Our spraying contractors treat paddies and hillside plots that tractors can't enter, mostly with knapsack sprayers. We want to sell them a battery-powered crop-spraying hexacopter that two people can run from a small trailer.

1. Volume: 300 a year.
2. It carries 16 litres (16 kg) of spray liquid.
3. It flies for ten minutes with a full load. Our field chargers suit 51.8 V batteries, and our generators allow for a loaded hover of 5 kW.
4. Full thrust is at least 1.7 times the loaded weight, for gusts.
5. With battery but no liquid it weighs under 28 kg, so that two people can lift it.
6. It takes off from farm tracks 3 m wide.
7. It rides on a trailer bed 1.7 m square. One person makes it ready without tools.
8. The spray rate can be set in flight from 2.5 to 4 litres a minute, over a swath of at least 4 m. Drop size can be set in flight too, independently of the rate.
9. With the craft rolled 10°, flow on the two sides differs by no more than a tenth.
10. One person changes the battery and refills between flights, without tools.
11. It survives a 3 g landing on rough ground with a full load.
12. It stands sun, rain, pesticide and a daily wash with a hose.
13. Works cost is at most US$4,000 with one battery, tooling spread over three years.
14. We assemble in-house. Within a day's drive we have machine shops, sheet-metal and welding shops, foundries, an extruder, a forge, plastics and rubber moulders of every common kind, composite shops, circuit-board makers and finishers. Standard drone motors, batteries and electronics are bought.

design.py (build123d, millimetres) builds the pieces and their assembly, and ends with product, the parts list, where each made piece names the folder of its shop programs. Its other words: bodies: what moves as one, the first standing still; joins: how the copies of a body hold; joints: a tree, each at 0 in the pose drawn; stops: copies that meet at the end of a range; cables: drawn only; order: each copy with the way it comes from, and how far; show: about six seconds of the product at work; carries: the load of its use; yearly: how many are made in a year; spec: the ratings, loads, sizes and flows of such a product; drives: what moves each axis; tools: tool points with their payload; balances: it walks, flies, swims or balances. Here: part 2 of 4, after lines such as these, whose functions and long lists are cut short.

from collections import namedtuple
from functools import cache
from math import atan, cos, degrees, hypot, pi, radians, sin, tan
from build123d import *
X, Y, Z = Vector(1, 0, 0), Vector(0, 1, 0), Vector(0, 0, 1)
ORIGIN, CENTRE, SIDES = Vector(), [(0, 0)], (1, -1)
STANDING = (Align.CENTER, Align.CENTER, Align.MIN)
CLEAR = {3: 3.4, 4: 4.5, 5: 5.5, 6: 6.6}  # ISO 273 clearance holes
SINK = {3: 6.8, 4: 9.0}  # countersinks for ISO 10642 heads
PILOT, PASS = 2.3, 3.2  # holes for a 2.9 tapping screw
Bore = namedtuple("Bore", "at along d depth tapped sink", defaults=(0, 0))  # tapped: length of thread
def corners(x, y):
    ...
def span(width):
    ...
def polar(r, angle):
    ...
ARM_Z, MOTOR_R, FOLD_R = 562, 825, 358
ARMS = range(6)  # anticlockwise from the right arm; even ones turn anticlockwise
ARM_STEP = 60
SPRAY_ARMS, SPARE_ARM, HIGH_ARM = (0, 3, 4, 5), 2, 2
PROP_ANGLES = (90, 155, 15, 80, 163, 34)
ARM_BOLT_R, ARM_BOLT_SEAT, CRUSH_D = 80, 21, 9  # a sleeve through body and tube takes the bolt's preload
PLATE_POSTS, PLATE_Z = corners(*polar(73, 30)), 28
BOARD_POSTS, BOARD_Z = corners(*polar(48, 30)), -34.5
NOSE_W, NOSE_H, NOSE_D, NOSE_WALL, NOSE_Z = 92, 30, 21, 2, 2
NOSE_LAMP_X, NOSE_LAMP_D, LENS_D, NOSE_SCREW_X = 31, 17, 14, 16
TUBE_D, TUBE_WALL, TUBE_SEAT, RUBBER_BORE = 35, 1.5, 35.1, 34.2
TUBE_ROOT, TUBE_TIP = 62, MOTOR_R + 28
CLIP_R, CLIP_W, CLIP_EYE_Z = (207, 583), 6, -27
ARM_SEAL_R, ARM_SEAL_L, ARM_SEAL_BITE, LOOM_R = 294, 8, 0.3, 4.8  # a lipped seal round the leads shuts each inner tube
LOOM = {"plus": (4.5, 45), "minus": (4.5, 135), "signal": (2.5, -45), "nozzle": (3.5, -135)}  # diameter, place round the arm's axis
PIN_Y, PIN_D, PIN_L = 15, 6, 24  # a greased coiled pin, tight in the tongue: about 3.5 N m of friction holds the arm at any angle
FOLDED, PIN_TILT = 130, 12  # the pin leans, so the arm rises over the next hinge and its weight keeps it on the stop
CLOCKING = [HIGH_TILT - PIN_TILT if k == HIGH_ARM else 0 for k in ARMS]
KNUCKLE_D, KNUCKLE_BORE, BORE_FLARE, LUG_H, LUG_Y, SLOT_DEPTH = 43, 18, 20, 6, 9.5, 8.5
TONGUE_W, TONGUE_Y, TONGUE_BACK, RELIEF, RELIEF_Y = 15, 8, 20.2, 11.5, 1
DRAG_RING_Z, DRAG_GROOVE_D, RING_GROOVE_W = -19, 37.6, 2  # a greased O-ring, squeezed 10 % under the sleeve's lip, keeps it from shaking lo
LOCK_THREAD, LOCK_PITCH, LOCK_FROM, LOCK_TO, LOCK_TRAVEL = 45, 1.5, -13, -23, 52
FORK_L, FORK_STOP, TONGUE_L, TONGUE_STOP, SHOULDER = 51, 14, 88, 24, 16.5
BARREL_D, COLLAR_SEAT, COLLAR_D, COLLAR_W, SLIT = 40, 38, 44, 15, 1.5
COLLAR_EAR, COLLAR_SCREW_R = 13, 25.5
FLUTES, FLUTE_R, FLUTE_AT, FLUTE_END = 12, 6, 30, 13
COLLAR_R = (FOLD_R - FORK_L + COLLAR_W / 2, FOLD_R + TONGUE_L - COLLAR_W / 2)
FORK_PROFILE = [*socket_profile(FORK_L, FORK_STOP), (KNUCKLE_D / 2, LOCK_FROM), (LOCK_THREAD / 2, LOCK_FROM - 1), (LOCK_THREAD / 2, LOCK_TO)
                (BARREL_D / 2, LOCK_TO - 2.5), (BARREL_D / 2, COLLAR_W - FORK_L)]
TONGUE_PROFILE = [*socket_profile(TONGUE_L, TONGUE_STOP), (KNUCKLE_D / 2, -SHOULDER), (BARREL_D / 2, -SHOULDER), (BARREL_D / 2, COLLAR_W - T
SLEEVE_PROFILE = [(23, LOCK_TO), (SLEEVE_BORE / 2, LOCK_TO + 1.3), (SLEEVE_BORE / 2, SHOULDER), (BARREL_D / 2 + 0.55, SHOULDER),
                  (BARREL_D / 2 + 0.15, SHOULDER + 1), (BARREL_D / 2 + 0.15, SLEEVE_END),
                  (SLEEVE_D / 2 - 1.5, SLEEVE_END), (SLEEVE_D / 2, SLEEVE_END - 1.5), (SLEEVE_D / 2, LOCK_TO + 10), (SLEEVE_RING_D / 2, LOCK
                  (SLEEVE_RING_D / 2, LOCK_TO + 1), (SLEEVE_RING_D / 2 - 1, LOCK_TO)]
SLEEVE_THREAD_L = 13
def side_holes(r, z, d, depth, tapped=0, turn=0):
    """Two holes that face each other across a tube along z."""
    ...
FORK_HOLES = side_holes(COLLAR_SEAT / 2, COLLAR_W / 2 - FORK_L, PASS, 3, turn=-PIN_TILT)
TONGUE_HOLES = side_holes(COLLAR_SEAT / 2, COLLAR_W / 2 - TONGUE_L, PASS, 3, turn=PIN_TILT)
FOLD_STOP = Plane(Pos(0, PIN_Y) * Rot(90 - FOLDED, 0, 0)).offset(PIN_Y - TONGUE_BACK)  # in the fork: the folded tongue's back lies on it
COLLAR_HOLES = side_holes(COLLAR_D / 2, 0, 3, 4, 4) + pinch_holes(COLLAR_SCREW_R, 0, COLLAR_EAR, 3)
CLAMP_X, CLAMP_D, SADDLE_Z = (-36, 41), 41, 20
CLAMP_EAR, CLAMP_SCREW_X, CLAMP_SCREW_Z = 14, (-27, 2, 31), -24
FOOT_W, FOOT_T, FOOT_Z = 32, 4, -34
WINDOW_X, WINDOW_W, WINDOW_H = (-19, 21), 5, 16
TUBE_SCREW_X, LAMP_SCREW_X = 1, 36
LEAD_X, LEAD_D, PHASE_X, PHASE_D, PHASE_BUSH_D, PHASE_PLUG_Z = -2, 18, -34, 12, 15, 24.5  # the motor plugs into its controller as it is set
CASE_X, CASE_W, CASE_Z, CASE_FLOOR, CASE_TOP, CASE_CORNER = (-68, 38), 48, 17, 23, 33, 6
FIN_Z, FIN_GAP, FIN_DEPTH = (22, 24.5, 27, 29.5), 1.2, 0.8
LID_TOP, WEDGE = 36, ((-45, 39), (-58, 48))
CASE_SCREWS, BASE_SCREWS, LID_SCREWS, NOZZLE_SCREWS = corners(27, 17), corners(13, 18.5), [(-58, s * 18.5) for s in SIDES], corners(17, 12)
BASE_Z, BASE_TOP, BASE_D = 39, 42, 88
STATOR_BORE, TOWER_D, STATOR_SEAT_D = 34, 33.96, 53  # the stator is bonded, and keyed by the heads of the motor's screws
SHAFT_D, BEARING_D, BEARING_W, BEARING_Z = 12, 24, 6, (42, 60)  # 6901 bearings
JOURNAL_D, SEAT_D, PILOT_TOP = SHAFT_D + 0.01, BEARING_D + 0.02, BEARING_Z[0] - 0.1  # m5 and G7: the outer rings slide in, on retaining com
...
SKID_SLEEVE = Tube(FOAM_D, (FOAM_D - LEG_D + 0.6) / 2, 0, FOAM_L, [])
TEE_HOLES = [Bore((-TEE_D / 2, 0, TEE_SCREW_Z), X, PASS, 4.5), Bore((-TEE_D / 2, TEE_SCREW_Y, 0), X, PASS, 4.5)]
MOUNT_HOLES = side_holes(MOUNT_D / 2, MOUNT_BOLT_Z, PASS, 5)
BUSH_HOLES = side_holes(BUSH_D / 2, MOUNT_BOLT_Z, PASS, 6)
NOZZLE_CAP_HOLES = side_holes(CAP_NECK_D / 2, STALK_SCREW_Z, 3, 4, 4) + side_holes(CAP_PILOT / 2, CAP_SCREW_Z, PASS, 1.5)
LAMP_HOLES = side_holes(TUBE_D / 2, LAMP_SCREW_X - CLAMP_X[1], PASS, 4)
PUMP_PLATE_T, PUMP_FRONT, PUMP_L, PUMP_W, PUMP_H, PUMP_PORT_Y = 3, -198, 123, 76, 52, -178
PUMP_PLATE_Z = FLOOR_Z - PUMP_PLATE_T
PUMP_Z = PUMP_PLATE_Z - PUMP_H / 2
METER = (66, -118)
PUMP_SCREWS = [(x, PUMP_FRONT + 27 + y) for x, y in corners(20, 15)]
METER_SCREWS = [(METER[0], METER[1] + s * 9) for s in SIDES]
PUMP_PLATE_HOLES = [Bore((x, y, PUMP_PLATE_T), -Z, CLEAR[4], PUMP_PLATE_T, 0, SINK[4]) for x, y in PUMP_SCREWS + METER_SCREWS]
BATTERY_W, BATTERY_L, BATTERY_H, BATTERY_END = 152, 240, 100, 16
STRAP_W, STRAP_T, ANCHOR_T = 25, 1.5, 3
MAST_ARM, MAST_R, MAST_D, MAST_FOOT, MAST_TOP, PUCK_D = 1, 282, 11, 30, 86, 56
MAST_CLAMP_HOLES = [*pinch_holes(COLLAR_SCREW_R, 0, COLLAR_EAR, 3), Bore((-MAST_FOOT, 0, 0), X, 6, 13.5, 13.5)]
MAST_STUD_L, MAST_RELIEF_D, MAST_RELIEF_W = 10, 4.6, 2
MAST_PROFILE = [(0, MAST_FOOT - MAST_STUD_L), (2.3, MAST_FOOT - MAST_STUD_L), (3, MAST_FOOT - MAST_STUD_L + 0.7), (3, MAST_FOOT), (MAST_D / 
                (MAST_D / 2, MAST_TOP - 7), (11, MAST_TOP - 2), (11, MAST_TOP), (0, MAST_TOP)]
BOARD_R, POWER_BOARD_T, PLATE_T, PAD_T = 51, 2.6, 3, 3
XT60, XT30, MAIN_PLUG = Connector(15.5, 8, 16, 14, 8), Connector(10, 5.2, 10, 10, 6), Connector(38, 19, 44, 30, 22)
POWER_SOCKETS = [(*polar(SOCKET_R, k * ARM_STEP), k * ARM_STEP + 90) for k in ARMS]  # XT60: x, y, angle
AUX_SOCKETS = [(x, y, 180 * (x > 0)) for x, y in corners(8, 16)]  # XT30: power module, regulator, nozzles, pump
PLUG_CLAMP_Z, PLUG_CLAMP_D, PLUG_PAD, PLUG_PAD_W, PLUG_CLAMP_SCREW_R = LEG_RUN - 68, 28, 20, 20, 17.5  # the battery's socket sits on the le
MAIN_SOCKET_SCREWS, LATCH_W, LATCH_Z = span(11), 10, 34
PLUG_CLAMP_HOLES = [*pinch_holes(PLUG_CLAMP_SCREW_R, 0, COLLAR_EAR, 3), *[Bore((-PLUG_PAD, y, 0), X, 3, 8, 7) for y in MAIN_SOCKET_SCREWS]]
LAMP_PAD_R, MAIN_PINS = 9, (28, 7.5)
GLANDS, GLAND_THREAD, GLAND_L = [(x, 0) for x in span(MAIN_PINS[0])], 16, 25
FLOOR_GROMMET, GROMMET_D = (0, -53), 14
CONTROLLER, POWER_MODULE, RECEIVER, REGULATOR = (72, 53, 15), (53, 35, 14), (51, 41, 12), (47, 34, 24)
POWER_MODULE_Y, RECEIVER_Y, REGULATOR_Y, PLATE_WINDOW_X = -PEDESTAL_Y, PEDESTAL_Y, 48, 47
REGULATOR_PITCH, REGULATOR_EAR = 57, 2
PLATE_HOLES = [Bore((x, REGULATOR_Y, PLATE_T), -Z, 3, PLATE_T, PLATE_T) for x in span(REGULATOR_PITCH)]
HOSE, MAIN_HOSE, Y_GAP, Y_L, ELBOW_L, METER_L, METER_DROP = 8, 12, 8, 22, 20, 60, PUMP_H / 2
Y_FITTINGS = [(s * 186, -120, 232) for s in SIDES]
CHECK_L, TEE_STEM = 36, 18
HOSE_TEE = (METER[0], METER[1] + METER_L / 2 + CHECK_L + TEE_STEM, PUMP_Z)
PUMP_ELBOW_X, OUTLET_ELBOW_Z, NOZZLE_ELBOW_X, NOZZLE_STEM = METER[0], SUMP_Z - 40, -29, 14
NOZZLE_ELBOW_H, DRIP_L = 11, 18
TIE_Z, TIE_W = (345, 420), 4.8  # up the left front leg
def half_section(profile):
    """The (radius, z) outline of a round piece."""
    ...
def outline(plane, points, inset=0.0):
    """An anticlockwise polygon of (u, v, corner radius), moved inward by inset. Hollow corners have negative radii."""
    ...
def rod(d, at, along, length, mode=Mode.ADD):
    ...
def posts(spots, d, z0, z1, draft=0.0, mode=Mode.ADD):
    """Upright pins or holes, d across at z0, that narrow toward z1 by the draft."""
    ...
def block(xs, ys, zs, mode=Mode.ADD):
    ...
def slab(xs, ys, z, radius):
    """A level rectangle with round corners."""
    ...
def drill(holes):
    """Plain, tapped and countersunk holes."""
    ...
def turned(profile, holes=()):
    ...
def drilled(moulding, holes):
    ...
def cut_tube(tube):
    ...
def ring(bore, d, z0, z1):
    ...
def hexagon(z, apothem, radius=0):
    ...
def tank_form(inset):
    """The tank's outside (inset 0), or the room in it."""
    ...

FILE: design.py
def make_tank():
    with BuildPart() as tank:
        add(tank_form(0))
        add(tank_form(TANK_WALL), mode=Mode.SUBTRACT)
        drill(TANK_HOLES)
    return tank.part


def make_tank_neck():
    with BuildPart() as neck:
        revolve(half_section(NECK_PROFILE), Axis.Z)
        add(ring(NECK_RELIEF_D, NECK_D + 1, *NECK_RELIEF), mode=Mode.SUBTRACT)
    return neck.part


def filler_cap_moulding():
    """z from the face that presses the gasket."""
    hem = FILLER_WALL - FILLER_H
    r = FILLER_D / 2
    with BuildPart() as cap:
        revolve(half_section([(0, 0), (r - 5, 0), (r - 4.2, hem), (r, hem), (r - 1, 0), (r - 4, FILLER_WALL + 0.8), (r - 8, FILLER_WALL + 0.8),
                              (r - 9, FILLER_WALL), (0, FILLER_WALL)]), Axis.Z)
        posts([polar(r + 13.6, k * 360 / FILLER_SCALLOPS) for k in range(FILLER_SCALLOPS)], 32, hem, FILLER_WALL + 2, -3, Mode.SUBTRACT)
        posts(CENTRE, NECK_D + 6.5, 1, -FILLER_THREAD_L, 0.6)
        posts(CENTRE, FILLER_BORE, 0, -FILLER_THREAD_L, -0.6, Mode.SUBTRACT)
        extrude(slab(span(FILLER_D - 22), span(9), 1, 2), FILLER_WALL + 0.5, taper=10)
        posts(CENTRE, 32, 1, FILLER_WALL + 2, 10)
        posts(CENTRE, 26, 0, 2, 10, Mode.SUBTRACT)
        posts(CENTRE, VENT_D, 0, FILLER_WALL + 2, mode=Mode.SUBTRACT)
    return cap.part


def make_filler_cap():
    return drilled(filler_cap_moulding(), [Bore((0, 0, -FILLER_THREAD_L), Z, NECK_D, FILLER_THREAD_L - NECK_PITCH)])


# ======== Propeller


def blade_plane(x, share):
    """The plane of a blade section: its x runs along the chord to the leading edge."""
    twist = share * degrees(atan(PROP_PITCH / (2 * pi * (x + BLADE_PIVOT))))
    along, up = polar(1, twist)
    return Plane(origin=(x, 0, 0), x_dir=(0, along, up), z_dir=X)


@cache
def blade_form():
    """It turns anticlockwise seen from above."""
    with BuildPart() as piece:
        for x, lead, chord, thick, share in BLADE:
            shape = [Vector(neck) * (1 - share) + Vector(foil) * share for neck, foil in zip(BLADE_NECK, AEROFOIL)]
            edge = NECK_EDGE * (1 - share) + TRAILING_EDGE * share
            with BuildSketch(blade_plane(x, share)):
                with BuildLine():
                    points = [(lead - chord, edge / 2), *[(lead - p.X * chord, p.Y * thick) for p in shape], (lead - chord, -edge / 2)]
                    add(Edge.make_spline(points, parameters=ROUND_THE_FOIL))
                    Line(points[-1], points[0])
                make_face()
        loft()
        with BuildSketch():
            Circle(ROOT_W / 2)
        extrude(amount=ROOT_T / 2, both=True, taper=2)
    return piece.part


@cache
def blade_cores():
    with BuildPart() as cores:
        for s, mode in zip(SIDES, (Mode.ADD, Mode.SUBTRACT)):
            with BuildSketch(Plane.XY.offset(-ROOT_T)):
                SlotCenterPoint((CORE_TO / 2, 0), (0, 0), 2 * CORE_R + s * CORE_W)
            extrude(amount=2 * ROOT_T, taper=s, mode=mode)
        with BuildSketch(Plane.XY.offset(-ROOT_T)):
            with Locations(*[((CORE_FROM + CORE_TO) / 2, s * CORE_R / 3) for s in SIDES]):
                SlotOverall(CORE_TO - CORE_FROM, CORE_W)
        extrude(amount=2 * ROOT_T, taper=1)
        add(Pos(0, 0, -CORE_ROOF) * Rot(0, CORE_FALL, 0) * blade_form(), mode=Mode.INTERSECT)
    return cores.part


@cache
def make_blade_ccw():
    with BuildPart() as piece:
        add(blade_form())
        add(blade_cores(), mode=Mode.SUBTRACT)
        posts(CENTRE, POST_D + 0.2, -ROOT_T, ROOT_T, mode=Mode.SUBTRACT)
    return piece.part


def make_blade_cw():
    with BuildPart() as piece:
        mirror(make_blade_ccw(), Plane.XZ)
    return piece.part


def hub_outline(z):
    with BuildSketch(Plane.XY.offset(z)) as sketch:
        SlotOverall(HUB_L, HUB_W)
    return sketch.sketch


PIVOTS = [(s * BLADE_PIVOT, 0) for s in SIDES]


def make_hub():
    with BuildPart() as hub:
        extrude(hub_outline(HUB_Z), HUB_SEAT - HUB_Z)
        block(span(HUB_BLOCK), span(HUB_W), (HUB_SEAT, HUB_TOP))
        posts(PIVOTS, POST_D, HUB_SEAT, HUB_TOP)
        extrude(slab(span(FLANGE_D - 2), span(HUB_W - 2), BELL_TOP, 4), HUB_Z - BELL_TOP)
        posts(CENTRE, SPIGOT_D, BELL_TOP, HUB_TOP, mode=Mode.SUBTRACT)
        posts(HUB_SCREWS, CLEAR[3], BELL_TOP, HUB_TOP, mode=Mode.SUBTRACT)
        posts(PIVOTS, 5.1, HUB_Z, HUB_TOP, mode=Mode.SUBTRACT)
    return hub.part


def make_hub_plate():
    with BuildPart() as plate:
        extrude(hub_outline(HUB_TOP), HUB_END_T)
        chamfer(plate.edges().group_by(Axis.Z)[-1], HUB_CHAMFER)
        block(span(HUB_WAIST), span(HUB_W), (HUB_TOP + HUB_PLATE_T, HUB_TOP + HUB_END_T), Mode.SUBTRACT)
        drill([Bore((x, y, HUB_TOP + HUB_PLATE_T), -Z, CLEAR[3], HUB_PLATE_T, 0, SINK[3]) for x, y in HUB_SCREWS])
        posts(PIVOTS, 5.1, HUB_TOP, HUB_TOP + HUB_END_T, mode=Mode.SUBTRACT)
    return plate.part


# ======== Arms and folds


def make_inner_tube(clocking=0):
    holes = side_holes(TUBE_D / 2, COLLAR_R[0], PASS, 3, turn=clocking) + side_holes(TUBE_D / 2, ARM_BOLT_R, CRUSH_D + 0.1, 3, turn=90)
    return cut_tube(Tube(TUBE_D, TUBE_WALL, TUBE_ROOT, FOLD_R - FORK_STOP, holes))


def make_outer_tube(clocking=0):
    holes = [*side_holes(TUBE_D / 2, COLLAR_R[1], PASS, 3, turn=clocking), *side_holes(TUBE_D / 2, MOTOR_R + TUBE_SCREW_X, PASS, 3),
             Bore((0, TUBE_D / 2, MOTOR_R + WINDOW_X[1]), -Y, WINDOW_W, 3), Bore((-TUBE_D / 2, 0, MOTOR_R + LEAD_X), X, LEAD_D, 6)]
    return cut_tube(Tube(TUBE_D, TUBE_WALL, FOLD_R + TONGUE_STOP, TUBE_TIP, holes))


def make_arm_seal():  # a way without a lead keeps its membrane; all are drawn open
    r, web = TUBE_D / 2 - TUBE_WALL, 3
    lip = [(r - 0.2, web), (r + ARM_SEAL_BITE, web + 1), (r + ARM_SEAL_BITE, ARM_SEAL_L), (r - 1.6, ARM_SEAL_L), (r - 2, web)]
    return turned([(0, 0), (r - 1, 0), *lip, (0, web)], [Bore((*polar(LOOM_R, angle + 90), 0), Z, d, web) for d, angle in LOOM.values()])


def make_hinge_fork():
    r = LOCK_THREAD / 2
    with BuildPart() as fork:
        revolve(half_section(FORK_PROFILE), Axis.Z)
        block((-r, r), (-r, LUG_Y), (0, LUG_H), Mode.SUBTRACT)
        block(span(TONGUE_W + 0.2), (0, r), (-SLOT_DEPTH, LUG_H), Mode.SUBTRACT)
        with Locations(FOLD_STOP):
            Box(TONGUE_W + 0.2, r, LUG_H, align=(Align.CENTER, Align.MIN, Align.MIN), mode=Mode.SUBTRACT)
        block((-r, r), span(SLIT), (-FORK_L, COLLAR_W - FORK_L), Mode.SUBTRACT)
        rod(PIN_D, (-r, PIN_Y, 0), X, 2 * r, Mode.SUBTRACT)
        rod(PIN_D + 0.5, (PIN_L / 2, PIN_Y, 0), X, r, Mode.SUBTRACT)
        drill(FORK_HOLES)
    return fork.part


def make_hinge_tongue():
    r = LOCK_THREAD / 2
    with BuildPart() as tongue:
        revolve(half_section(TONGUE_PROFILE), Axis.Z)
        block((-r, r), (-r, LUG_Y), (0, LUG_H), Mode.SUBTRACT)
        block((-r, r), (TONGUE_BACK, r), (-SHOULDER, LUG_H), Mode.SUBTRACT)
        block((-r, r), (RELIEF_Y, TONGUE_Y), (-RELIEF, LUG_H), Mode.SUBTRACT)
        for s in SIDES:
            block((s * TONGUE_W / 2, s * r), (RELIEF_Y, r), (-RELIEF, LUG_H), Mode.SUBTRACT)
        add(ring(DRAG_GROOVE_D, KNUCKLE_D, *[DRAG_RING_Z + z for z in span(RING_GROOVE_W)]), mode=Mode.SUBTRACT)
        block((-r, r), span(SLIT), (-TONGUE_L, COLLAR_W - TONGUE_L), Mode.SUBTRACT)
        rod(PIN_D + 0.02, (-r, PIN_Y, 0), X, 2 * r, Mode.SUBTRACT)
        drill(TONGUE_HOLES)
    return tongue.part


def make_lock_sleeve():
    with BuildPart() as sleeve:
        revolve(half_section(SLEEVE_PROFILE), Axis.Z)
        posts(CENTRE, LOCK_THREAD, LOCK_TO, LOCK_TO + SLEEVE_THREAD_L, mode=Mode.SUBTRACT)
        posts([polar(FLUTE_AT, k * 360 / FLUTES) for k in range(FLUTES)], 2 * FLUTE_R, LOCK_TO, FLUTE_END, mode=Mode.SUBTRACT)
    return sleeve.part


def split_ring(bore, boss=0):
    """A clamp ring with two ears toward +x, and a boss that reaches to x = -boss."""
    ear = COLLAR_SCREW_R + 4.5
    with BuildSketch() as sketch:
        Circle(COLLAR_D / 2)
        with Locations(((ear - boss) / 2, 0)):
            RectangleRounded(ear + boss, COLLAR_EAR, 1.5)
        fillet([v for v in sketch.vertices() if abs(hypot(v.X, v.Y) - COLLAR_D / 2) < 0.01 and abs(v.Y) > 1], 1.6)
        Circle(bore / 2, mode=Mode.SUBTRACT)
        Rectangle(ear, SLIT, align=(Align.MIN, Align.CENTER), mode=Mode.SUBTRACT)
    return sketch.sketch


def make_hinge_collar():
    with BuildPart() as collar:
        extrude(split_ring(COLLAR_SEAT + 0.04), COLLAR_W / 2, both=True)
        drill(COLLAR_HOLES)
    return collar.part


def make_hose_clip():
    with BuildPart() as clip:
        with BuildSketch():
            Circle(TUBE_D / 2 + 2.5)
            with Locations((-CLIP_EYE_Z - 4, 0)):
                SlotCenterToCenter(8, 13)
            Circle(RUBBER_BORE / 2, mode=Mode.SUBTRACT)
            with Locations((-CLIP_EYE_Z, 0)):
                Circle(4.5, mode=Mode.SUBTRACT)
        extrude(amount=CLIP_W / 2, both=True)
    return clip.part


# ======== Rotor unit


def clamp_section(bore):
    """The extrusion: a saddle for the case, a ring, a web that is slit into two ears, and a foot for the nozzle."""
    r = CLAMP_D / 2
    with BuildSketch(Plane.YZ) as sketch:
        Circle(r)
        with Locations((0, SADDLE_Z)):
            Rectangle(CLAMP_D, r, mode=Mode.SUBTRACT)
        Polygon((-r, SADDLE_Z), (-r, 12.5), (-17, 9), (17, 9), (r, 12.5), (r, SADDLE_Z), align=None)
        with Locations((0, FOOT_Z)):
            RectangleRounded(FOOT_W, FOOT_T, 0.8, align=(Align.CENTER, Align.MIN))
            Rectangle(CLAMP_EAR, -FOOT_Z, align=(Align.CENTER, Align.MIN))
        Circle(bore / 2, mode=Mode.SUBTRACT)
    return sketch.sketch


def make_motor_clamp():
    with BuildPart() as clamp:
        extrude(Pos(CLAMP_X[0], 0) * clamp_section(TUBE_D + 0.04), CLAMP_X[1] - CLAMP_X[0], dir=X)
        with BuildSketch(Plane.XZ):
            with Locations(*[(x, 0) for x in WINDOW_X]):
                SlotOverall(WINDOW_H, WINDOW_W, rotation=90)
        extrude(amount=CLAMP_D, both=True, mode=Mode.SUBTRACT)
        block(CLAMP_X, span(SLIT), (FOOT_Z, 0), Mode.SUBTRACT)
        drill(CLAMP_HOLES)
    return clamp.part


def case_pocket():
    """The room for the speed controller, with two bays at each side for the screws into the clamp."""
    x0, x1 = CASE_X[0] + 2.5, CASE_X[1] - 2.5
    side = [(x1, 21.2, 3.5), (20, 21.2, 3.5), (20, 14.5, -2), (-20, 14.5, -2), (-20, 21.2, 3.5), (-53, 21.2, 3.5), (-53, 14.5, -2), (x0, 14.5, 3.5)]
    return outline(Plane.XY.offset(CASE_FLOOR), side + [(x, -y, r) for x, y, r in reversed(side)])


def make_controller_case():
    with BuildPart() as case:
        extrude(slab(CASE_X, span(CASE_W), CASE_Z, CASE_CORNER), CASE_TOP - CASE_Z)
        extrude(case_pocket(), CASE_TOP, mode=Mode.SUBTRACT)
        block(CASE_X, span(CLAMP_D + 0.4), (CASE_Z, SADDLE_Z), Mode.SUBTRACT)
        with Locations(*[(sum(CASE_X) / 2, s * CASE_W / 2, z) for s in SIDES for z in FIN_Z]):
            Box(CASE_X[1] - CASE_X[0], 2 * FIN_DEPTH, FIN_GAP, align=STANDING, mode=Mode.SUBTRACT)
        posts(BASE_SCREWS + LID_SCREWS, 3, CASE_Z, CASE_TOP, mode=Mode.SUBTRACT)
        posts([(LEAD_X, 0)], LEAD_D, CASE_Z, CASE_TOP, mode=Mode.SUBTRACT)
        drill([Bore((x, y, CASE_FLOOR), -Z, CLEAR[3], 3, 0, SINK[3]) for x, y in CASE_SCREWS])
    return case.part


CAPACITOR_ROOM = (-65, -54), span(22), 42


def make_controller_lid():
    with BuildPart() as lid:
        with BuildSketch(Plane.XZ):
            Polygon((CASE_X[0], CASE_TOP), (CASE_X[1], CASE_TOP), (CASE_X[1], LID_TOP), (WEDGE[0][0], LID_TOP), *WEDGE, (CASE_X[0], WEDGE[1][1]), align=None)
        extrude(amount=CASE_W, both=True)
        extrude(slab(CASE_X, span(CASE_W), CASE_TOP, CASE_CORNER), WEDGE[1][1], mode=Mode.INTERSECT)
        with BuildSketch(Plane.XY.offset(LID_TOP)):
            with Locations(*[(x, 1.5 * y) for x, y in LID_SCREWS]):
                SlotCenterToCenter(LID_SCREWS[0][1], 8, rotation=90)
        extrude(amount=WEDGE[1][1], mode=Mode.SUBTRACT)
        posts(BASE_SCREWS, 7, LID_TOP, BASE_Z)
        posts(CENTRE, BEARING_D - 0.1, LID_TOP, PILOT_TOP)  # pilots the motor and backs its lower bearing
        posts(CENTRE, 20, LID_TOP, PILOT_TOP, mode=Mode.SUBTRACT)
        posts(BASE_SCREWS + LID_SCREWS, CLEAR[3], CASE_TOP, BASE_Z, mode=Mode.SUBTRACT)
        posts([(PHASE_X, 0)], PHASE_BUSH_D, CASE_TOP, LID_TOP, mode=Mode.SUBTRACT)
        extrude(slab(*CAPACITOR_ROOM, 3.5), CASE_TOP - CAPACITOR_ROOM[2], mode=Mode.SUBTRACT)
    return lid.part


def make_motor_base():
    return turned(BASE_PROFILE, BASE_HOLES)


def make_bearing_spacer():
    return turned(SPACER_PROFILE)


def make_shaft_spacer():
    return turned(SHAFT_SPACER_PROFILE)


def make_motor_shaft():
    return turned(SHAFT_PROFILE, SHAFT_HOLES)


def make_motor_bell():
    with BuildPart() as bell:
        revolve(half_section(BELL_PROFILE), Axis.Z)
        posts([polar(VENT_AT, k * 360 / VENTS) for k in range(VENTS)], VENT_CUTTER, VENT_Z, VENT_Z + VENT_H, mode=Mode.SUBTRACT)
        drill(BELL_HOLES)
    return bell.part


def lamp_cap_moulding():
    """z outward from the clamp's end; the tab points down, along +x."""
    r, spigot = LAMP_D / 2, TUBE_D / 2 - 0.05
    with BuildPart() as cap:
        revolve(half_section([(0, -LAMP_SPIGOT), (spigot - 0.15, -LAMP_SPIGOT), (spigot, 0), (r - 1.5, 0), (r - 2.3, LAMP_H - 5), (r - 6, LAMP_H - 1), (0, LAMP_H)]), Axis.Z)
        posts([polar(r - 2.2, k * 360 / LAMP_RIBS) for k in range(1, LAMP_RIBS)], 4.4, 0, LAMP_H - 6, 3)
        rib = extrude(slab((5, r - 5), span(1.6), LAMP_H - 3, 0), 3, taper=8, mode=Mode.PRIVATE)
        with PolarLocations(0, LAMP_RIBS):
            add(rib)
        extrude(slab((10, 31), span(16), 0, 4), 7, taper=2)
        extrude(slab((spigot + 0.2, 29), span(12), 0, 2), 7 - LAMP_WALL, taper=3, mode=Mode.SUBTRACT)
        revolve(half_section([(0, -LAMP_SPIGOT), (15.1, -LAMP_SPIGOT), (14.9, LAMP_BOARD_Z + BOARD_T), (14, LAMP_BOARD_Z + BOARD_T), (13.8, LAMP_H - 5), (12, LAMP_H - 3),
                              (0, LAMP_H - LAMP_WALL)]), Axis.Z, mode=Mode.SUBTRACT)
    return cap.part


def make_lamp_cap():
    return drilled(lamp_cap_moulding(), LAMP_HOLES)


def make_lamp_board():
    with BuildPart() as board:
        posts(CENTRE, LAMP_BOARD_D, 0, BOARD_T)
    return board.part


# ======== Nozzle


def nozzle_mount_moulding():
    with BuildPart() as mount:
        posts(CENTRE, MOUNT_D, FOOT_Z, FOOT_Z - MOUNT_H, 0.6)
        posts(NOZZLE_SCREWS, 9, FOOT_Z, FOOT_Z - MOUNT_POST_H, 0.6)
        posts(CENTRE, BUSH_D + 0.2, FOOT_Z, FOOT_Z - MOUNT_H + 2.5, 0.6, Mode.SUBTRACT)
        posts(CENTRE, STALK_D + 4, FOOT_Z, FOOT_Z - MOUNT_H, mode=Mode.SUBTRACT)
        posts(NOZZLE_SCREWS, CLEAR[3] - 0.1, FOOT_Z, FOOT_Z - MOUNT_POST_H, -0.6, Mode.SUBTRACT)
    return mount.part


def make_nozzle_mount():
    return drilled(nozzle_mount_moulding(), MOUNT_HOLES)


def nozzle_root_moulding():
    seat = FOOT_Z - MOUNT_H + 2.5
    return turned([(0, FOOT_Z), (BUSH_D / 2 + 0.1, FOOT_Z), (BUSH_D / 2, seat), (STALK_D / 2 + 1.9, seat), (STALK_D / 2 + 1, seat - 12),
                   (BUSH_BORE / 2, seat - 12), (BUSH_BORE / 2, FOOT_Z - BUSH_ROOF), (0, FOOT_Z - BUSH_ROOF)])


def make_nozzle_root():
    return drilled(nozzle_root_moulding(), BUSH_HOLES)


def make_nozzle_stalk():
    return cut_tube(STALK)


def make_nozzle_cap():
    with BuildPart() as cap:
        revolve(half_section(NOZZLE_CAP_PROFILE), Axis.Z)
        add(ring(CAP_GROOVE_D, NOZZLE_D, *[CAP_RING_Z + z for z in span(RING_GROOVE_W)]), mode=Mode.SUBTRACT)
        drill(NOZZLE_CAP_HOLES)
    return cap.part


def make_nozzle_housing():
    with BuildPart() as housing:
        revolve(half_section(HOUSING_PROFILE), Axis.Z)
        add([ring(NOZZLE_D - 2 * GROOVE_DEPTH, NOZZLE_D + 1, z - GROOVE_W, z) for z in HOUSING_GROOVES], mode=Mode.SUBTRACT)
        posts(MOTOR_SCREWS, SCREW_RING_D, NOZZLE_FLOOR, NOZZLE_FLOOR - SCREW_RING_DEPTH, mode=Mode.SUBTRACT)
        block((-NOZZLE_D, -PORT_FLAT), span(NOZZLE_D), (NOZZLE_Z, PORT_FLAT_TOP), Mode.SUBTRACT)
        drill(HOUSING_HOLES)
    return housing.part

def make_nozzle_shroud():
    with BuildPart() as shroud:
        revolve(half_section(SHROUD_PROFILE), Axis.Z)
        posts([(-FEED_R - 1, 0), *MOTOR_SCREWS], CLEAR[3], NOZZLE_Z, NOZZLE_Z - SHROUD_WALL, mode=Mode.SUBTRACT)
    return shroud.part


def make_spray_disc():
    face = DISC_Z + DISC_T
    with BuildPart() as disc:
        posts(CENTRE, DISC_D, DISC_Z, face, 2)
        with BuildSketch(Plane.XY.offset(face)):
            with PolarLocations(0, VANES):
                SlotArc(Edge.make_three_point_arc((19, 0), polar(27, 5), polar(DISC_D / 2 - 1.2, 14)), 1.2)
        extrude(amount=1.8)
        posts(CENTRE, 9.5, face, DISC_HUB_TOP, 1)
        posts(CENTRE, SPINDLE_D + 0.15, DISC_Z, DISC_HUB_TOP, -0.6, Mode.SUBTRACT)
        block(span(12), span(DISC_PIN_D + 0.3), (DISC_PIN_Z - DISC_PIN_D / 2, DISC_HUB_TOP), Mode.SUBTRACT)
    return disc.part


# ======== Landing gear and tank fittings


def make_leg():
    return cut_tube(LEG)


def make_skid():
    return cut_tube(SKID)


def make_skid_sleeve():
    return cut_tube(SKID_SLEEVE)


def skid_tee_moulding():
    with BuildPart() as tee:
        posts(CENTRE, TEE_D - 0.6, 0, TEE_H)
        posts(CENTRE, LEG_D + 0.8, TEE_H, TEE_STOP, 0.54, Mode.SUBTRACT)
        posts(CENTRE, LEG_D - 2, TEE_STOP, 0, 1, Mode.SUBTRACT)
        rod(TEE_D, (0, -TEE_L / 2, 0), Y, TEE_L)
        with Locations(Plane.XZ, Plane.ZX):
            Cone(LEG_D / 2 + 0.1, LEG_D / 2 + 0.3, TEE_L / 2, align=STANDING, mode=Mode.SUBTRACT)
    return tee.part


def make_skid_tee():
    return drilled(skid_tee_moulding(), TEE_HOLES)


SOCKET_FACE = Plane(Rot(0, SPLAY, 0))  # lies against the body


def make_leg_socket():
    """z up the leg from where its axis meets the body; +x points outboard."""
    side = [(PLINTH[0] / 2, PLINTH[1] / 2, 8), (-9, PLINTH[1] / 2, 8), (TOE_X - 12, TOE_W / 2, 7)]
    with BuildPart() as socket:
        extrude(outline(Plane.XY.offset(-PLINTH_T), side + [(x, -y, r) for x, y, r in reversed(side)]), 3 * PLINTH_T)
        split(bisect_by=SOCKET_FACE, keep=Keep.BOTTOM)
        posts(CENTRE, SOCKET_D, -SOCKET_L, -PLINTH_T)
        posts(CENTRE, LEG_SEAT, -SOCKET_L, -SOCKET_STOP, mode=Mode.SUBTRACT)
        chamfer(socket.edges().group_by(Axis.Z)[0], 0.5)
        block(span(SOCKET_D), span(SLIT), (-SOCKET_L, SOCKET_SLIT - SOCKET_L), Mode.SUBTRACT)
        drill([Bore(SOCKET_FACE.from_local_coords(at), -SOCKET_FACE.z_dir, 5, 17.4, 15) for at in SOCKET_SCREWS] + SOCKET_HOLES)
    return socket.part


def make_tank_bracket():
    """Its origin lies on the leg's axis; the tab toward -x bolts onto the tank's ear."""
    bolt = EAR_BOLT_X - BRACKET_X
    with BuildPart() as bracket:
        extrude(slab((bolt - 7, BRACKET_L / 2), span(BRACKET_W), 0, 8), BRACKET_H / 2, both=True)
        block((bolt - 7, -BRACKET_L / 2), span(BRACKET_W), (BRACKET_TAB - BRACKET_H / 2, BRACKET_H), Mode.SUBTRACT)
        Cylinder(LEG_SEAT / 2, 3 * BRACKET_H, rotation=(0, -SPLAY, 0), mode=Mode.SUBTRACT)
        posts([(bolt, 0)], CLEAR[5], -BRACKET_H, 0, mode=Mode.SUBTRACT)
        drill(BRACKET_HOLES)
    return bracket.part


def make_rung():
    with BuildPart() as rung:
        Cylinder(RUNG_D / 2, RUNG_L)
        drill(RUNG_HOLES)
    return rung.part


def make_tank_outlet():
    return turned(OUTLET_PROFILE, [Bore((0, 0, OUTLET_FACE), Z, OUTLET_THREAD, TANK_WALL - OUTLET_FACE)])


def make_cap_gasket():
    return ring(NECK_BORE + 6, FILLER_BORE + 0.08, 0, GASKET_T)


def make_pump_plate():
    front, rear, back = PUMP_FRONT + 1, PUMP_PLATE_NUTS[0][1] + 10, PUMP_PLATE_NUTS[2][1] - 10
    edge = METER[0] + 12
    with BuildPart() as plate:
        extrude(outline(Plane.XY, [(-PUMP_W / 2, front, 5), (PUMP_W / 2, front, 5), (52, back, 8), (edge, METER[1] - 18, 8), (edge, rear, 8), (-53, rear, 8), (-53, back, 8)]),
                PUMP_PLATE_T)
        posts(PUMP_PLATE_NUTS, CLEAR[5], 0, PUMP_PLATE_T, mode=Mode.SUBTRACT)
        extrude(slab(span(56), (back + 18, rear - 16), 0, 8), PUMP_PLATE_T, mode=Mode.SUBTRACT)
        drill(PUMP_PLATE_HOLES)
    return plate.part


def make_strap_anchor():
    with BuildPart() as anchor:
        extrude(slab(span(18), span(STRAP_W + 7), 0, 4), ANCHOR_T)
        posts(CENTRE, CLEAR[5], 0, ANCHOR_T, mode=Mode.SUBTRACT)
    return anchor.part


# ======== Antenna and electronics


def make_mast_clamp():
    with BuildPart() as clamp:
        extrude(split_ring(TUBE_D + 0.04, MAST_FOOT), COLLAR_W / 2, both=True)
        drill(MAST_CLAMP_HOLES)
    return clamp.part


def make_plug_clamp():
    ear = PLUG_CLAMP_SCREW_R + 4.5
    with BuildPart() as clamp:
        with BuildSketch() as plan:
            Circle(PLUG_CLAMP_D / 2)
            RectangleRounded(ear, COLLAR_EAR, 1.5, align=(Align.MIN, Align.CENTER))
            RectangleRounded(PLUG_PAD, PLUG_PAD_W, 1.5, align=(Align.MAX, Align.CENTER))
            fillet([v for v in plan.vertices() if abs(hypot(v.X, v.Y) - PLUG_CLAMP_D / 2) < 0.01], 1.6)
            Circle(LEG_D / 2 + 0.02, mode=Mode.SUBTRACT)
            Rectangle(ear, SLIT, align=(Align.MIN, Align.CENTER), mode=Mode.SUBTRACT)
        extrude(amount=COLLAR_W / 2, both=True)
        drill(PLUG_CLAMP_HOLES)
    return clamp.part


def make_mast():
    with BuildPart() as mast:
        revolve(half_section(MAST_PROFILE), Axis.Z)
        add(ring(MAST_RELIEF_D, MAST_D, MAST_FOOT - MAST_RELIEF_W, MAST_FOOT), mode=Mode.SUBTRACT)
    return mast.part


def make_controller_plate():
    x, y = PLATE_POSTS[0][0] + 7, PLATE_POSTS[0][1] + 7
    with BuildPart() as plate:
        extrude(outline(Plane.XY, [(-x, -y, 6), (x, -y, 6), (x, y, 6), (35, y, -4), (35, REGULATOR_Y + 19, 6), (-35, REGULATOR_Y + 19, 6), (-35, y, -4), (-x, y, 6)]), PLATE_T)
        posts(PLATE_POSTS, CLEAR[3], 0, PLATE_T, mode=Mode.SUBTRACT)
        with BuildSketch():
            with GridLocations(2 * PLATE_WINDOW_X, 0, 2, 1):
                RectangleRounded(20, 56, 6)
        extrude(amount=PLATE_T, mode=Mode.SUBTRACT)
        drill(PLATE_HOLES)
    return plate.part


def make_distribution_board():
    with BuildPart() as board:
        extrude(hexagon(0, BOARD_R, 20), POWER_BOARD_T)
        posts(BOARD_POSTS, 3.2, 0, POWER_BOARD_T, mode=Mode.SUBTRACT)
        for sockets, pitch, d in ((POWER_SOCKETS, 7.2, 4.5), (AUX_SOCKETS, 5, 2.7), ([(0, 0, 0)], *MAIN_PINS)):
            posts([(x + u, y + v) for x, y, turn in sockets for u, v in (polar(s * pitch / 2, turn) for s in SIDES)], d, 0, POWER_BOARD_T, mode=Mode.SUBTRACT)
        posts([FLOOR_GROMMET], GROMMET_D + 4, 0, POWER_BOARD_T, mode=Mode.SUBTRACT)
    return board.part


# ======== Standard parts


@cache
def standard(name):
    """A screw, nut, O-ring or insert by its standard's name."""
    kind, size = name.split()
    d, length = [*map(float, size.lstrip("M").split("x")), 0][:2]
    r = d / 2
    if kind == "INSERT":
        return ring(d, d + 1, -length, 0)
    if kind == "ORING":
        return Torus(r + length / 2, length / 2)
    with BuildPart() as piece:
        if kind == "ISO10511":
            flats, hexagon_h, height = {3: (5.5, 2.4, 4), 4: (7, 3.2, 5), 5: (8, 4.7, 6.2), 6: (10, 5.2, 7)}[d]
            extrude(hexagon(0, flats / 2), hexagon_h)
            posts(CENTRE, 0.9 * flats, 0, height)
            posts(CENTRE, d, 0, height, mode=Mode.SUBTRACT)
        elif kind == "ISO4026":
            revolve(half_section([(0, -length), (r - 0.35, -length), (r, 0.35 - length), (r, 0), (0, 0)]), Axis.Z)
            extrude(hexagon(0, d / 4), -r, mode=Mode.SUBTRACT)
        else:
            cap = {3: 5.5, 4: 7, 5: 8.5, 6: 10}.get(d, 5.5) / 2
            head = {"ISO4762": [(r, 0), (cap, 0), (cap, 0.9 * d), (0.9 * cap, d)], "ISO7380": [(r, 0), (0.95 * d, 0), (0.86 * d, 0.22 * d), (0.4 * d, 0.55 * d)],
                    "ISO10642": [(r, -0.62 * d), (1.12 * d, 0)], "TAPPING": [(r, 0), (cap, 0), (cap, 1.4), (1.8, 2.4)]}[kind]
            top = head[-1][1]
            revolve(half_section([(0, -length), (r, -length), *head, (0, top)]), Axis.Z)
            extrude(hexagon(top, 0.3 * d), -0.4 * d, mode=Mode.SUBTRACT)
    return piece.part


# ======== Bought units, drawn from outside


def brick(size, radius=2.0, z=0.0):
    with BuildPart() as piece:
        extrude(slab(span(size[0]), span(size[1]), z, radius), size[2])
    return piece.part


def make_stator():
    with BuildPart() as stator:
        with BuildSketch(Plane.XY.offset(STATOR_Z)):
            Circle(30)
            with PolarLocations(STATOR_D / 4, SLOTS):
                Rectangle(STATOR_D / 2 - 0.2, 2.4)
            with PolarLocations(STATOR_D / 2 - 0.7, SLOTS):
                Rectangle(1.2, 5.4)
            with Locations(*BASE_SCREWS):
                Circle(2.9, mode=Mode.SUBTRACT)
            Circle(STATOR_BORE / 2, mode=Mode.SUBTRACT)
        extrude(amount=STATOR_H)
        with Locations((0, 0, STATOR_Z + STATOR_H / 2)), PolarLocations(35.2, SLOTS):
            Box(9, 4.6, STATOR_H + 4)
    return stator.part


def make_magnet_ring():
    with BuildPart() as rotor:
        add(ring(YOKE_D, BELL_D, STATOR_Z, BELL_Z))
        with Locations((0, 0, STATOR_Z + STATOR_H / 2)), PolarLocations(YOKE_D / 2 - 0.8, POLES):
            Box(2, 5, STATOR_H)
    return rotor.part


def make_phase_plug():
    with BuildPart() as plug:
        posts([(PHASE_X, 0)], PHASE_D - 0.1, PHASE_PLUG_Z, BASE_TOP)
        chamfer(plug.edges().group_by(Axis.Z)[0], 0.6)
        block((PHASE_X + 5, 0), span(PHASE_D), (PHASE_PLUG_Z, CASE_TOP - 1), Mode.SUBTRACT)
    return plug.part


def make_speed_controller():
    with BuildPart() as unit:
        extrude(slab((CASE_X[0] + 4, CASE_X[1] - 5), span(26), CASE_FLOOR, 3), CASE_TOP - CASE_FLOOR - 1)
        rod(9, (sum(CAPACITOR_ROOM[0]) / 2, -8, LID_TOP - 0.5), Y, 16)
        add(make_phase_plug(), mode=Mode.SUBTRACT)
    return unit.part


def make_nozzle_motor():
    with BuildPart() as motor:
        posts(CENTRE, 28, NOZZLE_FLOOR, DRIVER_Z)
        posts(CENTRE, SPINDLE_D + 0.06, NOZZLE_FLOOR, NOZZLE_FLOOR + 8, mode=Mode.SUBTRACT)
        posts(CENTRE, 12.2, NOZZLE_FLOOR + 6.9, NOZZLE_FLOOR + 14.1, mode=Mode.SUBTRACT)
        posts(MOTOR_SCREWS, 3, NOZZLE_FLOOR, NOZZLE_FLOOR + 6.5, mode=Mode.SUBTRACT)
    return motor.part


def make_nozzle_rotor():
    with BuildPart() as rotor:
        posts(CENTRE, SPINDLE_D, DISC_Z - 6, NOZZLE_FLOOR + 8)
        posts(CENTRE, 12, NOZZLE_FLOOR + 7, NOZZLE_FLOOR + 14)
        rod(DISC_PIN_D, (-SPINDLE_D, 0, DISC_PIN_Z), X, 2 * SPINDLE_D, Mode.SUBTRACT)
    return rotor.part


def fitting(*branches):
    """A push-in hose fitting; each branch is (start, direction, length, hose diameter), with a collet at its mouth. A negative diameter is a plain stem."""
    with BuildPart() as piece:
        for i, (at, along, length, hose) in enumerate(branches):
            if hose > 0:
                back = 0 if i else hose / 2 + 2
                rod(hose + 4 - 0.4 * i, Vector(at) - along * back, along, length + back)
                rod(hose + 6, Vector(at) + along * (length - 3), along, 3)
            else:
                rod(-hose, at, along, length)
        for i, (at, along, length, hose) in enumerate(branches):
            back = 0 if i else hose / 2 - 1
            rod(abs(hose) * (0.7 - 0.05 * i), Vector(at) - along * back, along, length + back, Mode.SUBTRACT)
    return piece.part


def make_nozzle_elbow():
    with BuildPart() as elbow:
        posts(CENTRE, HOSE + 4, -6, NOZZLE_ELBOW_H)
        rod(8, ORIGIN, X, -NOZZLE_ELBOW_X - PORT_FLAT)
        rod(5, ORIGIN, X, NOZZLE_STEM)
        posts(CENTRE, HOSE, 2, NOZZLE_ELBOW_H, mode=Mode.SUBTRACT)
        posts(CENTRE, 5, -3, 2, mode=Mode.SUBTRACT)
        rod(2.5, ORIGIN, X, NOZZLE_STEM, Mode.SUBTRACT)
    return elbow.part


def make_y_fitting():
    with BuildPart() as piece:
        with BuildSketch():
            SlotCenterToCenter(2 * Y_GAP, 17, rotation=90)
        extrude(amount=6, both=True)
        add([fitting(((0, 0, -4), -Z, Y_L - 4, MAIN_HOSE)), *[fitting(((0, s * Y_GAP, 4), Z, Y_L - 4, HOSE)) for s in SIDES]])
        rod(7, (0, -Y_GAP - 3, 0), Y, 2 * Y_GAP + 6, Mode.SUBTRACT)
        posts([(0, s * Y_GAP) for s in SIDES], 5, 0, Y_L, mode=Mode.SUBTRACT)
        posts(CENTRE, 6, 0, -Y_L, mode=Mode.SUBTRACT)
    return piece.part


def make_outlet_strainer():  # it unscrews from below; the mesh over its windows is left out
    port = STRAINER_SEAT - 10
    with BuildPart() as strainer:
        revolve(half_section(STRAINER_PROFILE), Axis.Z)
        extrude(hexagon(port, 16), 10)
        posts(CENTRE, MAIN_HOSE, port, 0, mode=Mode.SUBTRACT)
        posts(CENTRE, 16, 0, 29, mode=Mode.SUBTRACT)
        with Locations((0, 0, TANK_WALL)), PolarLocations(10, 6):
            Box(8, 6, 23, align=STANDING, mode=Mode.SUBTRACT)
    return strainer.part


def make_pump():
    """y from its front face, z from its axis."""
    head = 52
    with BuildPart() as pump:
        with BuildSketch(Plane.ZX):
            RectangleRounded(PUMP_H, 60, 6)
        extrude(amount=head)
        rod(46, (0, head, 0), Y, PUMP_L - head)
        rod(20, (-PUMP_W / 2, PUMP_PORT_Y - PUMP_FRONT, 0), X, PUMP_W)
        block((-14, 24), (4, 34), (0, -PUMP_H / 2 - 8))
        for s in SIDES:
            rod(MAIN_HOSE, (s * PUMP_W / 2, PUMP_PORT_Y - PUMP_FRONT, 0), -s * X, 12, Mode.SUBTRACT)
        rod(8.06, (0, head, 0), Y, PUMP_L, Mode.SUBTRACT)
        rod(30.4, (0, 74.9, 0), Y, 40.2, Mode.SUBTRACT)
        posts([(x, y - PUMP_FRONT) for x, y in PUMP_SCREWS], 4, PUMP_H / 2, PUMP_H / 2 - 11, mode=Mode.SUBTRACT)
    return pump.part


def make_pump_rotor():
    with BuildPart() as rotor:
        rod(8, (0, 55, 0), Y, PUMP_L - 55)
        rod(30, (0, 75, 0), Y, 40)
    return rotor.part


def make_flow_meter():
    with BuildPart() as meter:
        extrude(slab(span(26), span(32), 0, 5), -METER_DROP - 11)
        rod(17, (0, -METER_L / 2, -METER_DROP), Y, METER_L)
        rod(8, (0, -METER_L / 2, -METER_DROP), Y, METER_L, Mode.SUBTRACT)
        for s in SIDES:
            rod(MAIN_HOSE, (0, s * METER_L / 2, -METER_DROP), -s * Y, 12, Mode.SUBTRACT)
        posts([(0, y - METER[1]) for _, y in METER_SCREWS], 4, 0, -11, mode=Mode.SUBTRACT)
    return meter.part


def make_battery():
    with BuildPart() as pack:
        with BuildSketch(Plane.XZ):
            RectangleRounded(BATTERY_W, BATTERY_H, 6, align=(Align.CENTER, Align.MIN))
            with Locations(*[(s * (BATTERY_W / 2 - 22), BATTERY_H) for s in SIDES]):
                Rectangle(2, 2, mode=Mode.SUBTRACT)
        extrude(amount=BATTERY_L / 2 - BATTERY_END, both=True)
    return pack.part


def make_battery_end():
    """z outward; a ribbed cap with a bumper at each corner."""
    face = BATTERY_END - 2
    with BuildPart() as end:
        extrude(slab(span(BATTERY_W - 2), span(BATTERY_H - 2), 0, 5), face)
        with BuildSketch(Plane.XY.offset(face)):
            for x, y, r in ((-8, 0, 26), (-8, -4, 14), (32, -6, 17)):
                with Locations((x, y)):
                    Circle(r)
                    Circle(r - 2, mode=Mode.SUBTRACT)
            with GridLocations(23, 0, 6, 1):
                Rectangle(2, BATTERY_H - 12)
            with GridLocations(0, 19, 1, 4):
                Rectangle(BATTERY_W - 14, 2)
        extrude(amount=1.5)
        with BuildSketch():
            with GridLocations(BATTERY_W - 28, BATTERY_H - 16, 2, 2):
                RectangleRounded(28, 16, 4)
        extrude(amount=BATTERY_END)
    return end.part


def make_strap():
    """z from the tank's deck: webbing over the battery, and a cam buckle on each slope."""
    foot, edge = STRAP_NUT_X - 11, BATTERY_W / 2 - 1.5
    under = [(STRAP_NUT_X + 10, 0), (foot, 0), (edge, BATTERY_H - 1), (edge - 3, BATTERY_H)]
    over = [(edge - 2.5, BATTERY_H + STRAP_T), (edge + 1.2, BATTERY_H + 0.2), (foot + 1, STRAP_T), (STRAP_NUT_X + 10, STRAP_T)]
    slope = degrees(atan((foot - edge) / (BATTERY_H - 2)))
    with BuildPart() as strap:
        extrude(half_section([*under, *[(-x, z) for x, z in under[::-1] + over[::-1]], *over]), STRAP_W / 2, both=True)
        with Locations(*[Pos(s * (foot - 7), 0, 26) * Rot(0, -s * slope, 0) for s in SIDES]):
            Box(9, STRAP_W + 6, 28)
        posts([(s * STRAP_NUT_X, 0) for s in SIDES], CLEAR[5], 0, 5, mode=Mode.SUBTRACT)
    return strap.part


def make_regulator():
    with BuildPart() as unit:
        add(brick(REGULATOR))
        add(brick((REGULATOR_PITCH + 10, 12, REGULATOR_EAR), 4))
        posts([(x, 0) for x in span(REGULATOR_PITCH)], CLEAR[3], 0, REGULATOR_EAR, mode=Mode.SUBTRACT)
    return unit.part


def make_camera():
    with BuildPart() as camera:
        block(span(20), span(20), (4, NOSE_D - NOSE_WALL))
        revolve(half_section([(0, 5), (LENS_D / 2 - 0.1, 5), (LENS_D / 2 - 0.1, NOSE_D + 4), (5, NOSE_D + 4), (4.5, NOSE_D + 2.5), (0, NOSE_D + 3.5)]), Axis.Z)
    return camera.part


def bush(d, bore, grip):
    """A rubber grommet; its flange stands on z = 0, and its barb closes behind the wall."""
    return turned([(bore / 2, -grip - 0.8), (d / 2, -grip - 0.8), (d / 2 + 0.4, -grip), (d / 2, -grip), (d / 2, 0), (d / 2 + 1.5, 0), (d / 2 + 1, 1.5), (bore / 2, 1.5)])


def keyed(size, inset):
    """The outline of a power connector: two corners are cut off, so that it goes in one way only."""
    x, y, cut = size.width / 2, size.thickness / 2, size.thickness / 3.5
    return outline(Plane.XY, [(u, v, 0) for u, v in ((x, -y), (x, y), (cut - x, y), (-x, y - cut), (-x, cut - y), (cut - x, -y))], inset)


def make_socket(size):
    with BuildPart() as socket:
        extrude(keyed(size, 0), size.socket)
        extrude(Pos(0, 0, size.socket) * keyed(size, 0.8), -size.reach, mode=Mode.SUBTRACT)
    return socket.part


def make_plug(size):
    with BuildPart() as plug:
        extrude(keyed(size, 0), size.plug)
        extrude(keyed(size, 0.8), 0.5 - size.reach)
    return plug.part


def make_battery_socket():
    """Two screws pass between its contacts; the plug's latch drops behind its nib."""
    face = MAIN_PLUG.thickness / 2
    with BuildPart() as socket:
        add(make_socket(MAIN_PLUG))
        extrude(outline(Plane.YZ, [(face, LATCH_Z, 0), (face + 1.2, LATCH_Z, 0), (face + 1.2, LATCH_Z + 1, 0), (face, LATCH_Z + 4, 0)]), LATCH_W / 2, both=True)
        drill([Bore((0, face, PLUG_PAD_W / 2 + z), -Y, CLEAR[3], 2 * face) for z in MAIN_SOCKET_SCREWS])
    return socket.part


def make_battery_plug():
    face, catch, root = MAIN_PLUG.thickness / 2, LATCH_Z - MAIN_PLUG.socket - 0.2, 14
    latch = [(0, root + 4), (0, root), (1.4, root), (1.4, catch), (0.4, catch), (0.4, catch - 1), (3, catch - 8), (4.5, catch - 8), (2.9, catch - 2), (2.9, root + 2)]
    with BuildPart() as plug:
        add(make_plug(MAIN_PLUG))
        extrude(outline(Plane.YZ, [(face + y, z, 0) for y, z in latch]), LATCH_W / 2, both=True)
    return plug.part


def make_gland():
    with BuildPart() as gland:
        revolve(half_section([(0, -8), (GLAND_THREAD / 2, -8), (GLAND_THREAD / 2, 0), (7.6, 0), (7.6, 5.5), (10.6, 5.5), (10.6, 19), (7.6, GLAND_L), (0, GLAND_L)]), Axis.Z)
        extrude(hexagon(0, 9.5), 3.5)
        posts(CENTRE, 9, -8, GLAND_L, mode=Mode.SUBTRACT)
    return gland.part


def make_gland_nut():
    with BuildPart() as nut:
        extrude(hexagon(0, 10), 4)
        posts(CENTRE, GLAND_THREAD, 0, 4, mode=Mode.SUBTRACT)
    return nut.part


def make_nozzle_gland():  # body, sealing ring and dome nut as one, closed on its lead
    r, flats = NOZZLE_GLAND_THREAD / 2, 11
    with BuildPart() as gland:
        revolve(half_section([(0, -NOZZLE_GLAND_STUD), (r, -NOZZLE_GLAND_STUD), (r, 0), (5, 0), (5, NOZZLE_GLAND_L - 1), (r, NOZZLE_GLAND_L), (0, NOZZLE_GLAND_L)]), Axis.Z)
        extrude(hexagon(0, flats / 2), 3)
        extrude(hexagon(7, flats / 2), 7)
        posts(CENTRE, 3.5, -NOZZLE_GLAND_STUD, NOZZLE_GLAND_L, mode=Mode.SUBTRACT)
    return gland.part


def make_leg_tie():
    """Drawn round the leg and the pump's leads."""
    with BuildPart() as tie:
        for band, mode in ((1.2, Mode.ADD), (0, Mode.SUBTRACT)):
            r = LEG_D / 2 - 0.02 + band
            extrude(outline(Plane.XY, [(-r, -r, r - 0.01), (r, -r, r - 0.01), (r, 3, 8 + band), (4, 17 + band, 4 + band), (-4, 17 + band, 4 + band), (-r, 3, 8 + band)]),
                    TIE_W / 2, both=True, mode=mode)
        block((LEG_D / 2 + 0.5, LEG_D / 2 + 6), span(7), span(TIE_W + 3))
    return tie.part


PIN_PROFILE = [(1.4, 0), (PIN_D / 2 - 0.2, 0), (PIN_D / 2 + 0.02, 1.2), (PIN_D / 2 + 0.02, PIN_L - 1.2), (PIN_D / 2 - 0.2, PIN_L), (1.4, PIN_L)]  # as fitted, 6.3 when free; a plain tube
TANK_NUT_PROFILE = [(2.5, 0), (TANK_NUT_D / 2, 0), (TANK_NUT_D / 2, -TANK_NUT_L), (0, -TANK_NUT_L), (0, 1 - TANK_NUT_L), (2.5, 1 - TANK_NUT_L)]  # without its knurl
PUCK_PROFILE = [(0, 0), (21, 0), (PUCK_D / 2, 5), (PUCK_D / 2, 8), (24, 12), (19, 13.5), (18.5, 12.8), (17.5, 12.8), (17, 14), (0, 15)]
NOSE_LAMP_PROFILE = [(0, 6), (10, 6), (10, NOSE_D - NOSE_WALL), (NOSE_LAMP_D / 2 - 0.1, NOSE_D - NOSE_WALL), (NOSE_LAMP_D / 2 - 0.1, NOSE_D), (5, NOSE_D + 1.5), (0, NOSE_D + 2)]
BASKET_PROFILE = [(0, -60), (26, -60), (NECK_BORE / 2 - 0.1, -4), (NECK_BORE / 2 - 0.1, 0), (NECK_BORE / 2 + 2.5, 0), (NECK_BORE / 2 + 2.5, 1.2), (NECK_BORE / 2 - 1, 1.2),
                  (NECK_BORE / 2 - 1, -4), (25.2, -59), (0, -59)]  # its mesh is drawn as a wall
STRAINER_PROFILE = [(0, STRAINER_SEAT), (OUTLET_THREAD / 2, STRAINER_SEAT), (OUTLET_THREAD / 2, TANK_WALL), (10, TANK_WALL), (9, 30), (0, 30)]
VENT_PROFILE = [(2, -2), (VENT_D / 2, -2), (VENT_D / 2 + 0.7, 2), (VENT_D / 2, 2), (VENT_D / 2, FILLER_WALL + 2), (8, FILLER_WALL + 2), (7, FILLER_WALL + 5), (2, FILLER_WALL + 5)]
LEVEL_PROFILE = [(0, -9), (11, -9), (11, -1.5), (5, -1.5), (5, 3.8), (7.5, 3.8), (7.5, 6), (3, 6), (3, 12), (7.5, 12), (7.5, 28), (3, 28), (3, 36), (0, 36)]
CHECK_PROFILE = [(4, -11), (6, -11), (6, 2), (10, 2), (10, CHECK_L - 4), (9, CHECK_L), (6, CHECK_L), (6, CHECK_L - 12), (4, CHECK_L - 12)]
DRIP_PROFILE = [(2.5, -8.5), (HOSE / 2, -8.5), (HOSE / 2, 0), (5.5, 0), (5.5, DRIP_L - 3), (6.5, DRIP_L - 3), (6.5, DRIP_L), (HOSE / 2, DRIP_L), (HOSE / 2, 8), (2.5, 8)]
UNION_PROFILE = [(r, s * z) for s in SIDES for r, z in ((6, 12), (7, 12), (7, 15), (HOSE / 2 + 0.2, 15))[::s]]
CONNECTOR_PROFILE = [(0, -16), (3, -16), (4.5, -5), (5.5, -5), (5.5, 5), (4.5, 5), (3, 16), (0, 16)]

# ======== Where each copy stands

OUTWARD, INWARD, FLIP = Rot(0, 90, 0), Rot(0, -90, 0), Rot(180, 0, 0)
BODY = Pos(0, 0, ARM_Z)
LOWER = BODY * Rot(0, 180, 0)
BOARD_TOP = BODY * Pos(0, 0, BOARD_Z + POWER_BOARD_T)
ARM = [BODY * Rot(0, 0, k * ARM_STEP) for k in ARMS]
FOLD = [arm * Pos(FOLD_R, 0) * Rot(turn, 0, 0) for arm, turn in zip(ARM, CLOCKING)]
KNUCKLE = [fold * Rot(PIN_TILT, 0, 0) for fold in FOLD]
COLLARS = [fold * Pos(r - FOLD_R, 0) * OUTWARD for fold in FOLD for r in COLLAR_R]
UNIT = [arm * Pos(MOTOR_R, 0) for arm in ARM]
ROTOR = [UNIT[k] * Rot(0, 0, PROP_ANGLES[k] - k * ARM_STEP) for k in ARMS]
PIVOT = [[rotor * Rot(0, 0, turn) * Pos(BLADE_PIVOT, 0) for turn in (0, 180)] for rotor in ROTOR]
LAMP = [unit * Pos(CLAMP_X[1], 0) * OUTWARD for unit in UNIT]
NOZZLE = [UNIT[k] for k in SPRAY_ARMS]
LEGS = [Pos(s * SKID_X, y, SKID_Z) * Rot(0, 0, 90 - 90 * s) * Rot(0, -SPLAY, 0) for s in SIDES for y in (LEG_Y, -LEG_Y)]
SKIDS = [Pos(s * SKID_X, 0, SKID_Z) * Rot(0, 0, 90 - 90 * s) * Rot(0, -SPLAY, 0) * Rot(-90, 0, 0) for s in SIDES]
BRACKETS = [Pos(s * BRACKET_X, y, BRACKET_Z) * Rot(0, 0, 90 - 90 * s) for s in SIDES for y in (LEG_Y, -LEG_Y)]
PUMP = UNDER * Pos(0, PUMP_FRONT, PUMP_Z)
PLUG_CLAMP = LEGS[2] * Pos(0, 0, PLUG_CLAMP_Z)
MAIN_SOCKET = PLUG_CLAMP * Plane(origin=(-PLUG_PAD - MAIN_PLUG.thickness / 2, PLUG_PAD_W / 2, 0), x_dir=Z, z_dir=-Y).location
MAST = ARM[MAST_ARM] * Pos(MAST_R, 0)
DECK = BODY * Pos(0, 0, PLATE_Z + PLATE_T)
CONNECTOR = (WINDOW_X[1] - 8, 50, -62)


def facing(at, way):
    """A fastener at a point, its head toward way."""
    return Plane(origin=at, z_dir=way).location


def heads(holes, proud=0.0):
    return [facing(Vector(h.at) - h.along * proud, -h.along) for h in holes]


def each(frames, places):
    return [frame * place for frame in frames for place in places]


def level(spots, z):
    return [Pos(x, y, z) for x, y in spots]


PLACES = {
    "Tank": [Pos()],
    "Tank nut": TANK_NUTS,
    **dict.fromkeys(["Tank outlet", "Outlet strainer"], level([OUTLET], SUMP_Z)),
    "Outlet seal": level([OUTLET], SUMP_Z + STRAINER_SEAT),
    "Outlet elbow": level([OUTLET], OUTLET_ELBOW_Z),
    "Level switch": level([LEVEL_SWITCH], SUMP_Z),
    "Tank neck": [NECK],
    "Level seal": each(level([LEVEL_SWITCH], SUMP_Z), [FLIP]),
    "Neck strainer": [NECK * Pos(0, 0, NECK_H)],
    "Cap gasket": [NECK * Pos(0, 0, FILLER_SEAT - GASKET_T)],
    **dict.fromkeys(["Filler cap", "Vent valve"], [NECK * Pos(0, 0, FILLER_SEAT)]),
    "Pump plate": [UNDER * Pos(0, 0, PUMP_PLATE_Z)],
    **dict.fromkeys(["Pump", "Pump rotor"], [PUMP]),
    "Pump cover": [PUMP * Rot(90, 0, 0)],
    "Pump inlet": [UNDER * Pos(-PUMP_W / 2, PUMP_PORT_Y, PUMP_Z)],
    "Pump elbow": [UNDER * Pos(PUMP_ELBOW_X, PUMP_PORT_Y, PUMP_Z)],
    "Flow meter": [UNDER * Pos(*METER, PUMP_PLATE_Z)],
    "Pump screw": each([UNDER], level(PUMP_SCREWS + METER_SCREWS, FLOOR_Z)),
    "Pump plate screw": [nut * Pos(0, 0, PUMP_PLATE_T) for nut in TANK_NUTS[:len(PUMP_PLATE_NUTS)]],
    "Check valve": [UNDER * facing((METER[0], METER[1] + METER_L / 2, PUMP_Z), Y)],
    "Hose tee": [UNDER * Pos(HOSE_TEE)],
    "Y fitting": [Pos(at) for at in Y_FITTINGS],
    "Tank bracket": BRACKETS,
    "Tank screw": level(EAR_BOLTS, EAR_Z + BRACKET_TAB),
    "Ear spacer": level(EAR_BOLTS, EAR_Z - EAR_H),
    "Ear washer": each(level(EAR_BOLTS, EAR_Z - EAR_H), [FLIP]),
    "Ear nut": each(level(EAR_BOLTS, EAR_Z - EAR_H - EAR_WASHER_T), [FLIP]),
    **dict.fromkeys(["Leg", "Skid tee"], LEGS),
    "Rung": [Pos(s * BRACKET_X, 0, BRACKET_Z) * Rot(0, 0, 90 - 90 * s) * Rot(90, 0, 0) for s in SIDES],
    "Rung screw": [facing((x, s * (LEG_Y + BRACKET_W / 2), BRACKET_Z), s * Y) for x, s in corners(BRACKET_X, 1)],
    "Skid": SKIDS,
    "Tee screw": each(LEGS, heads(TEE_HOLES)),
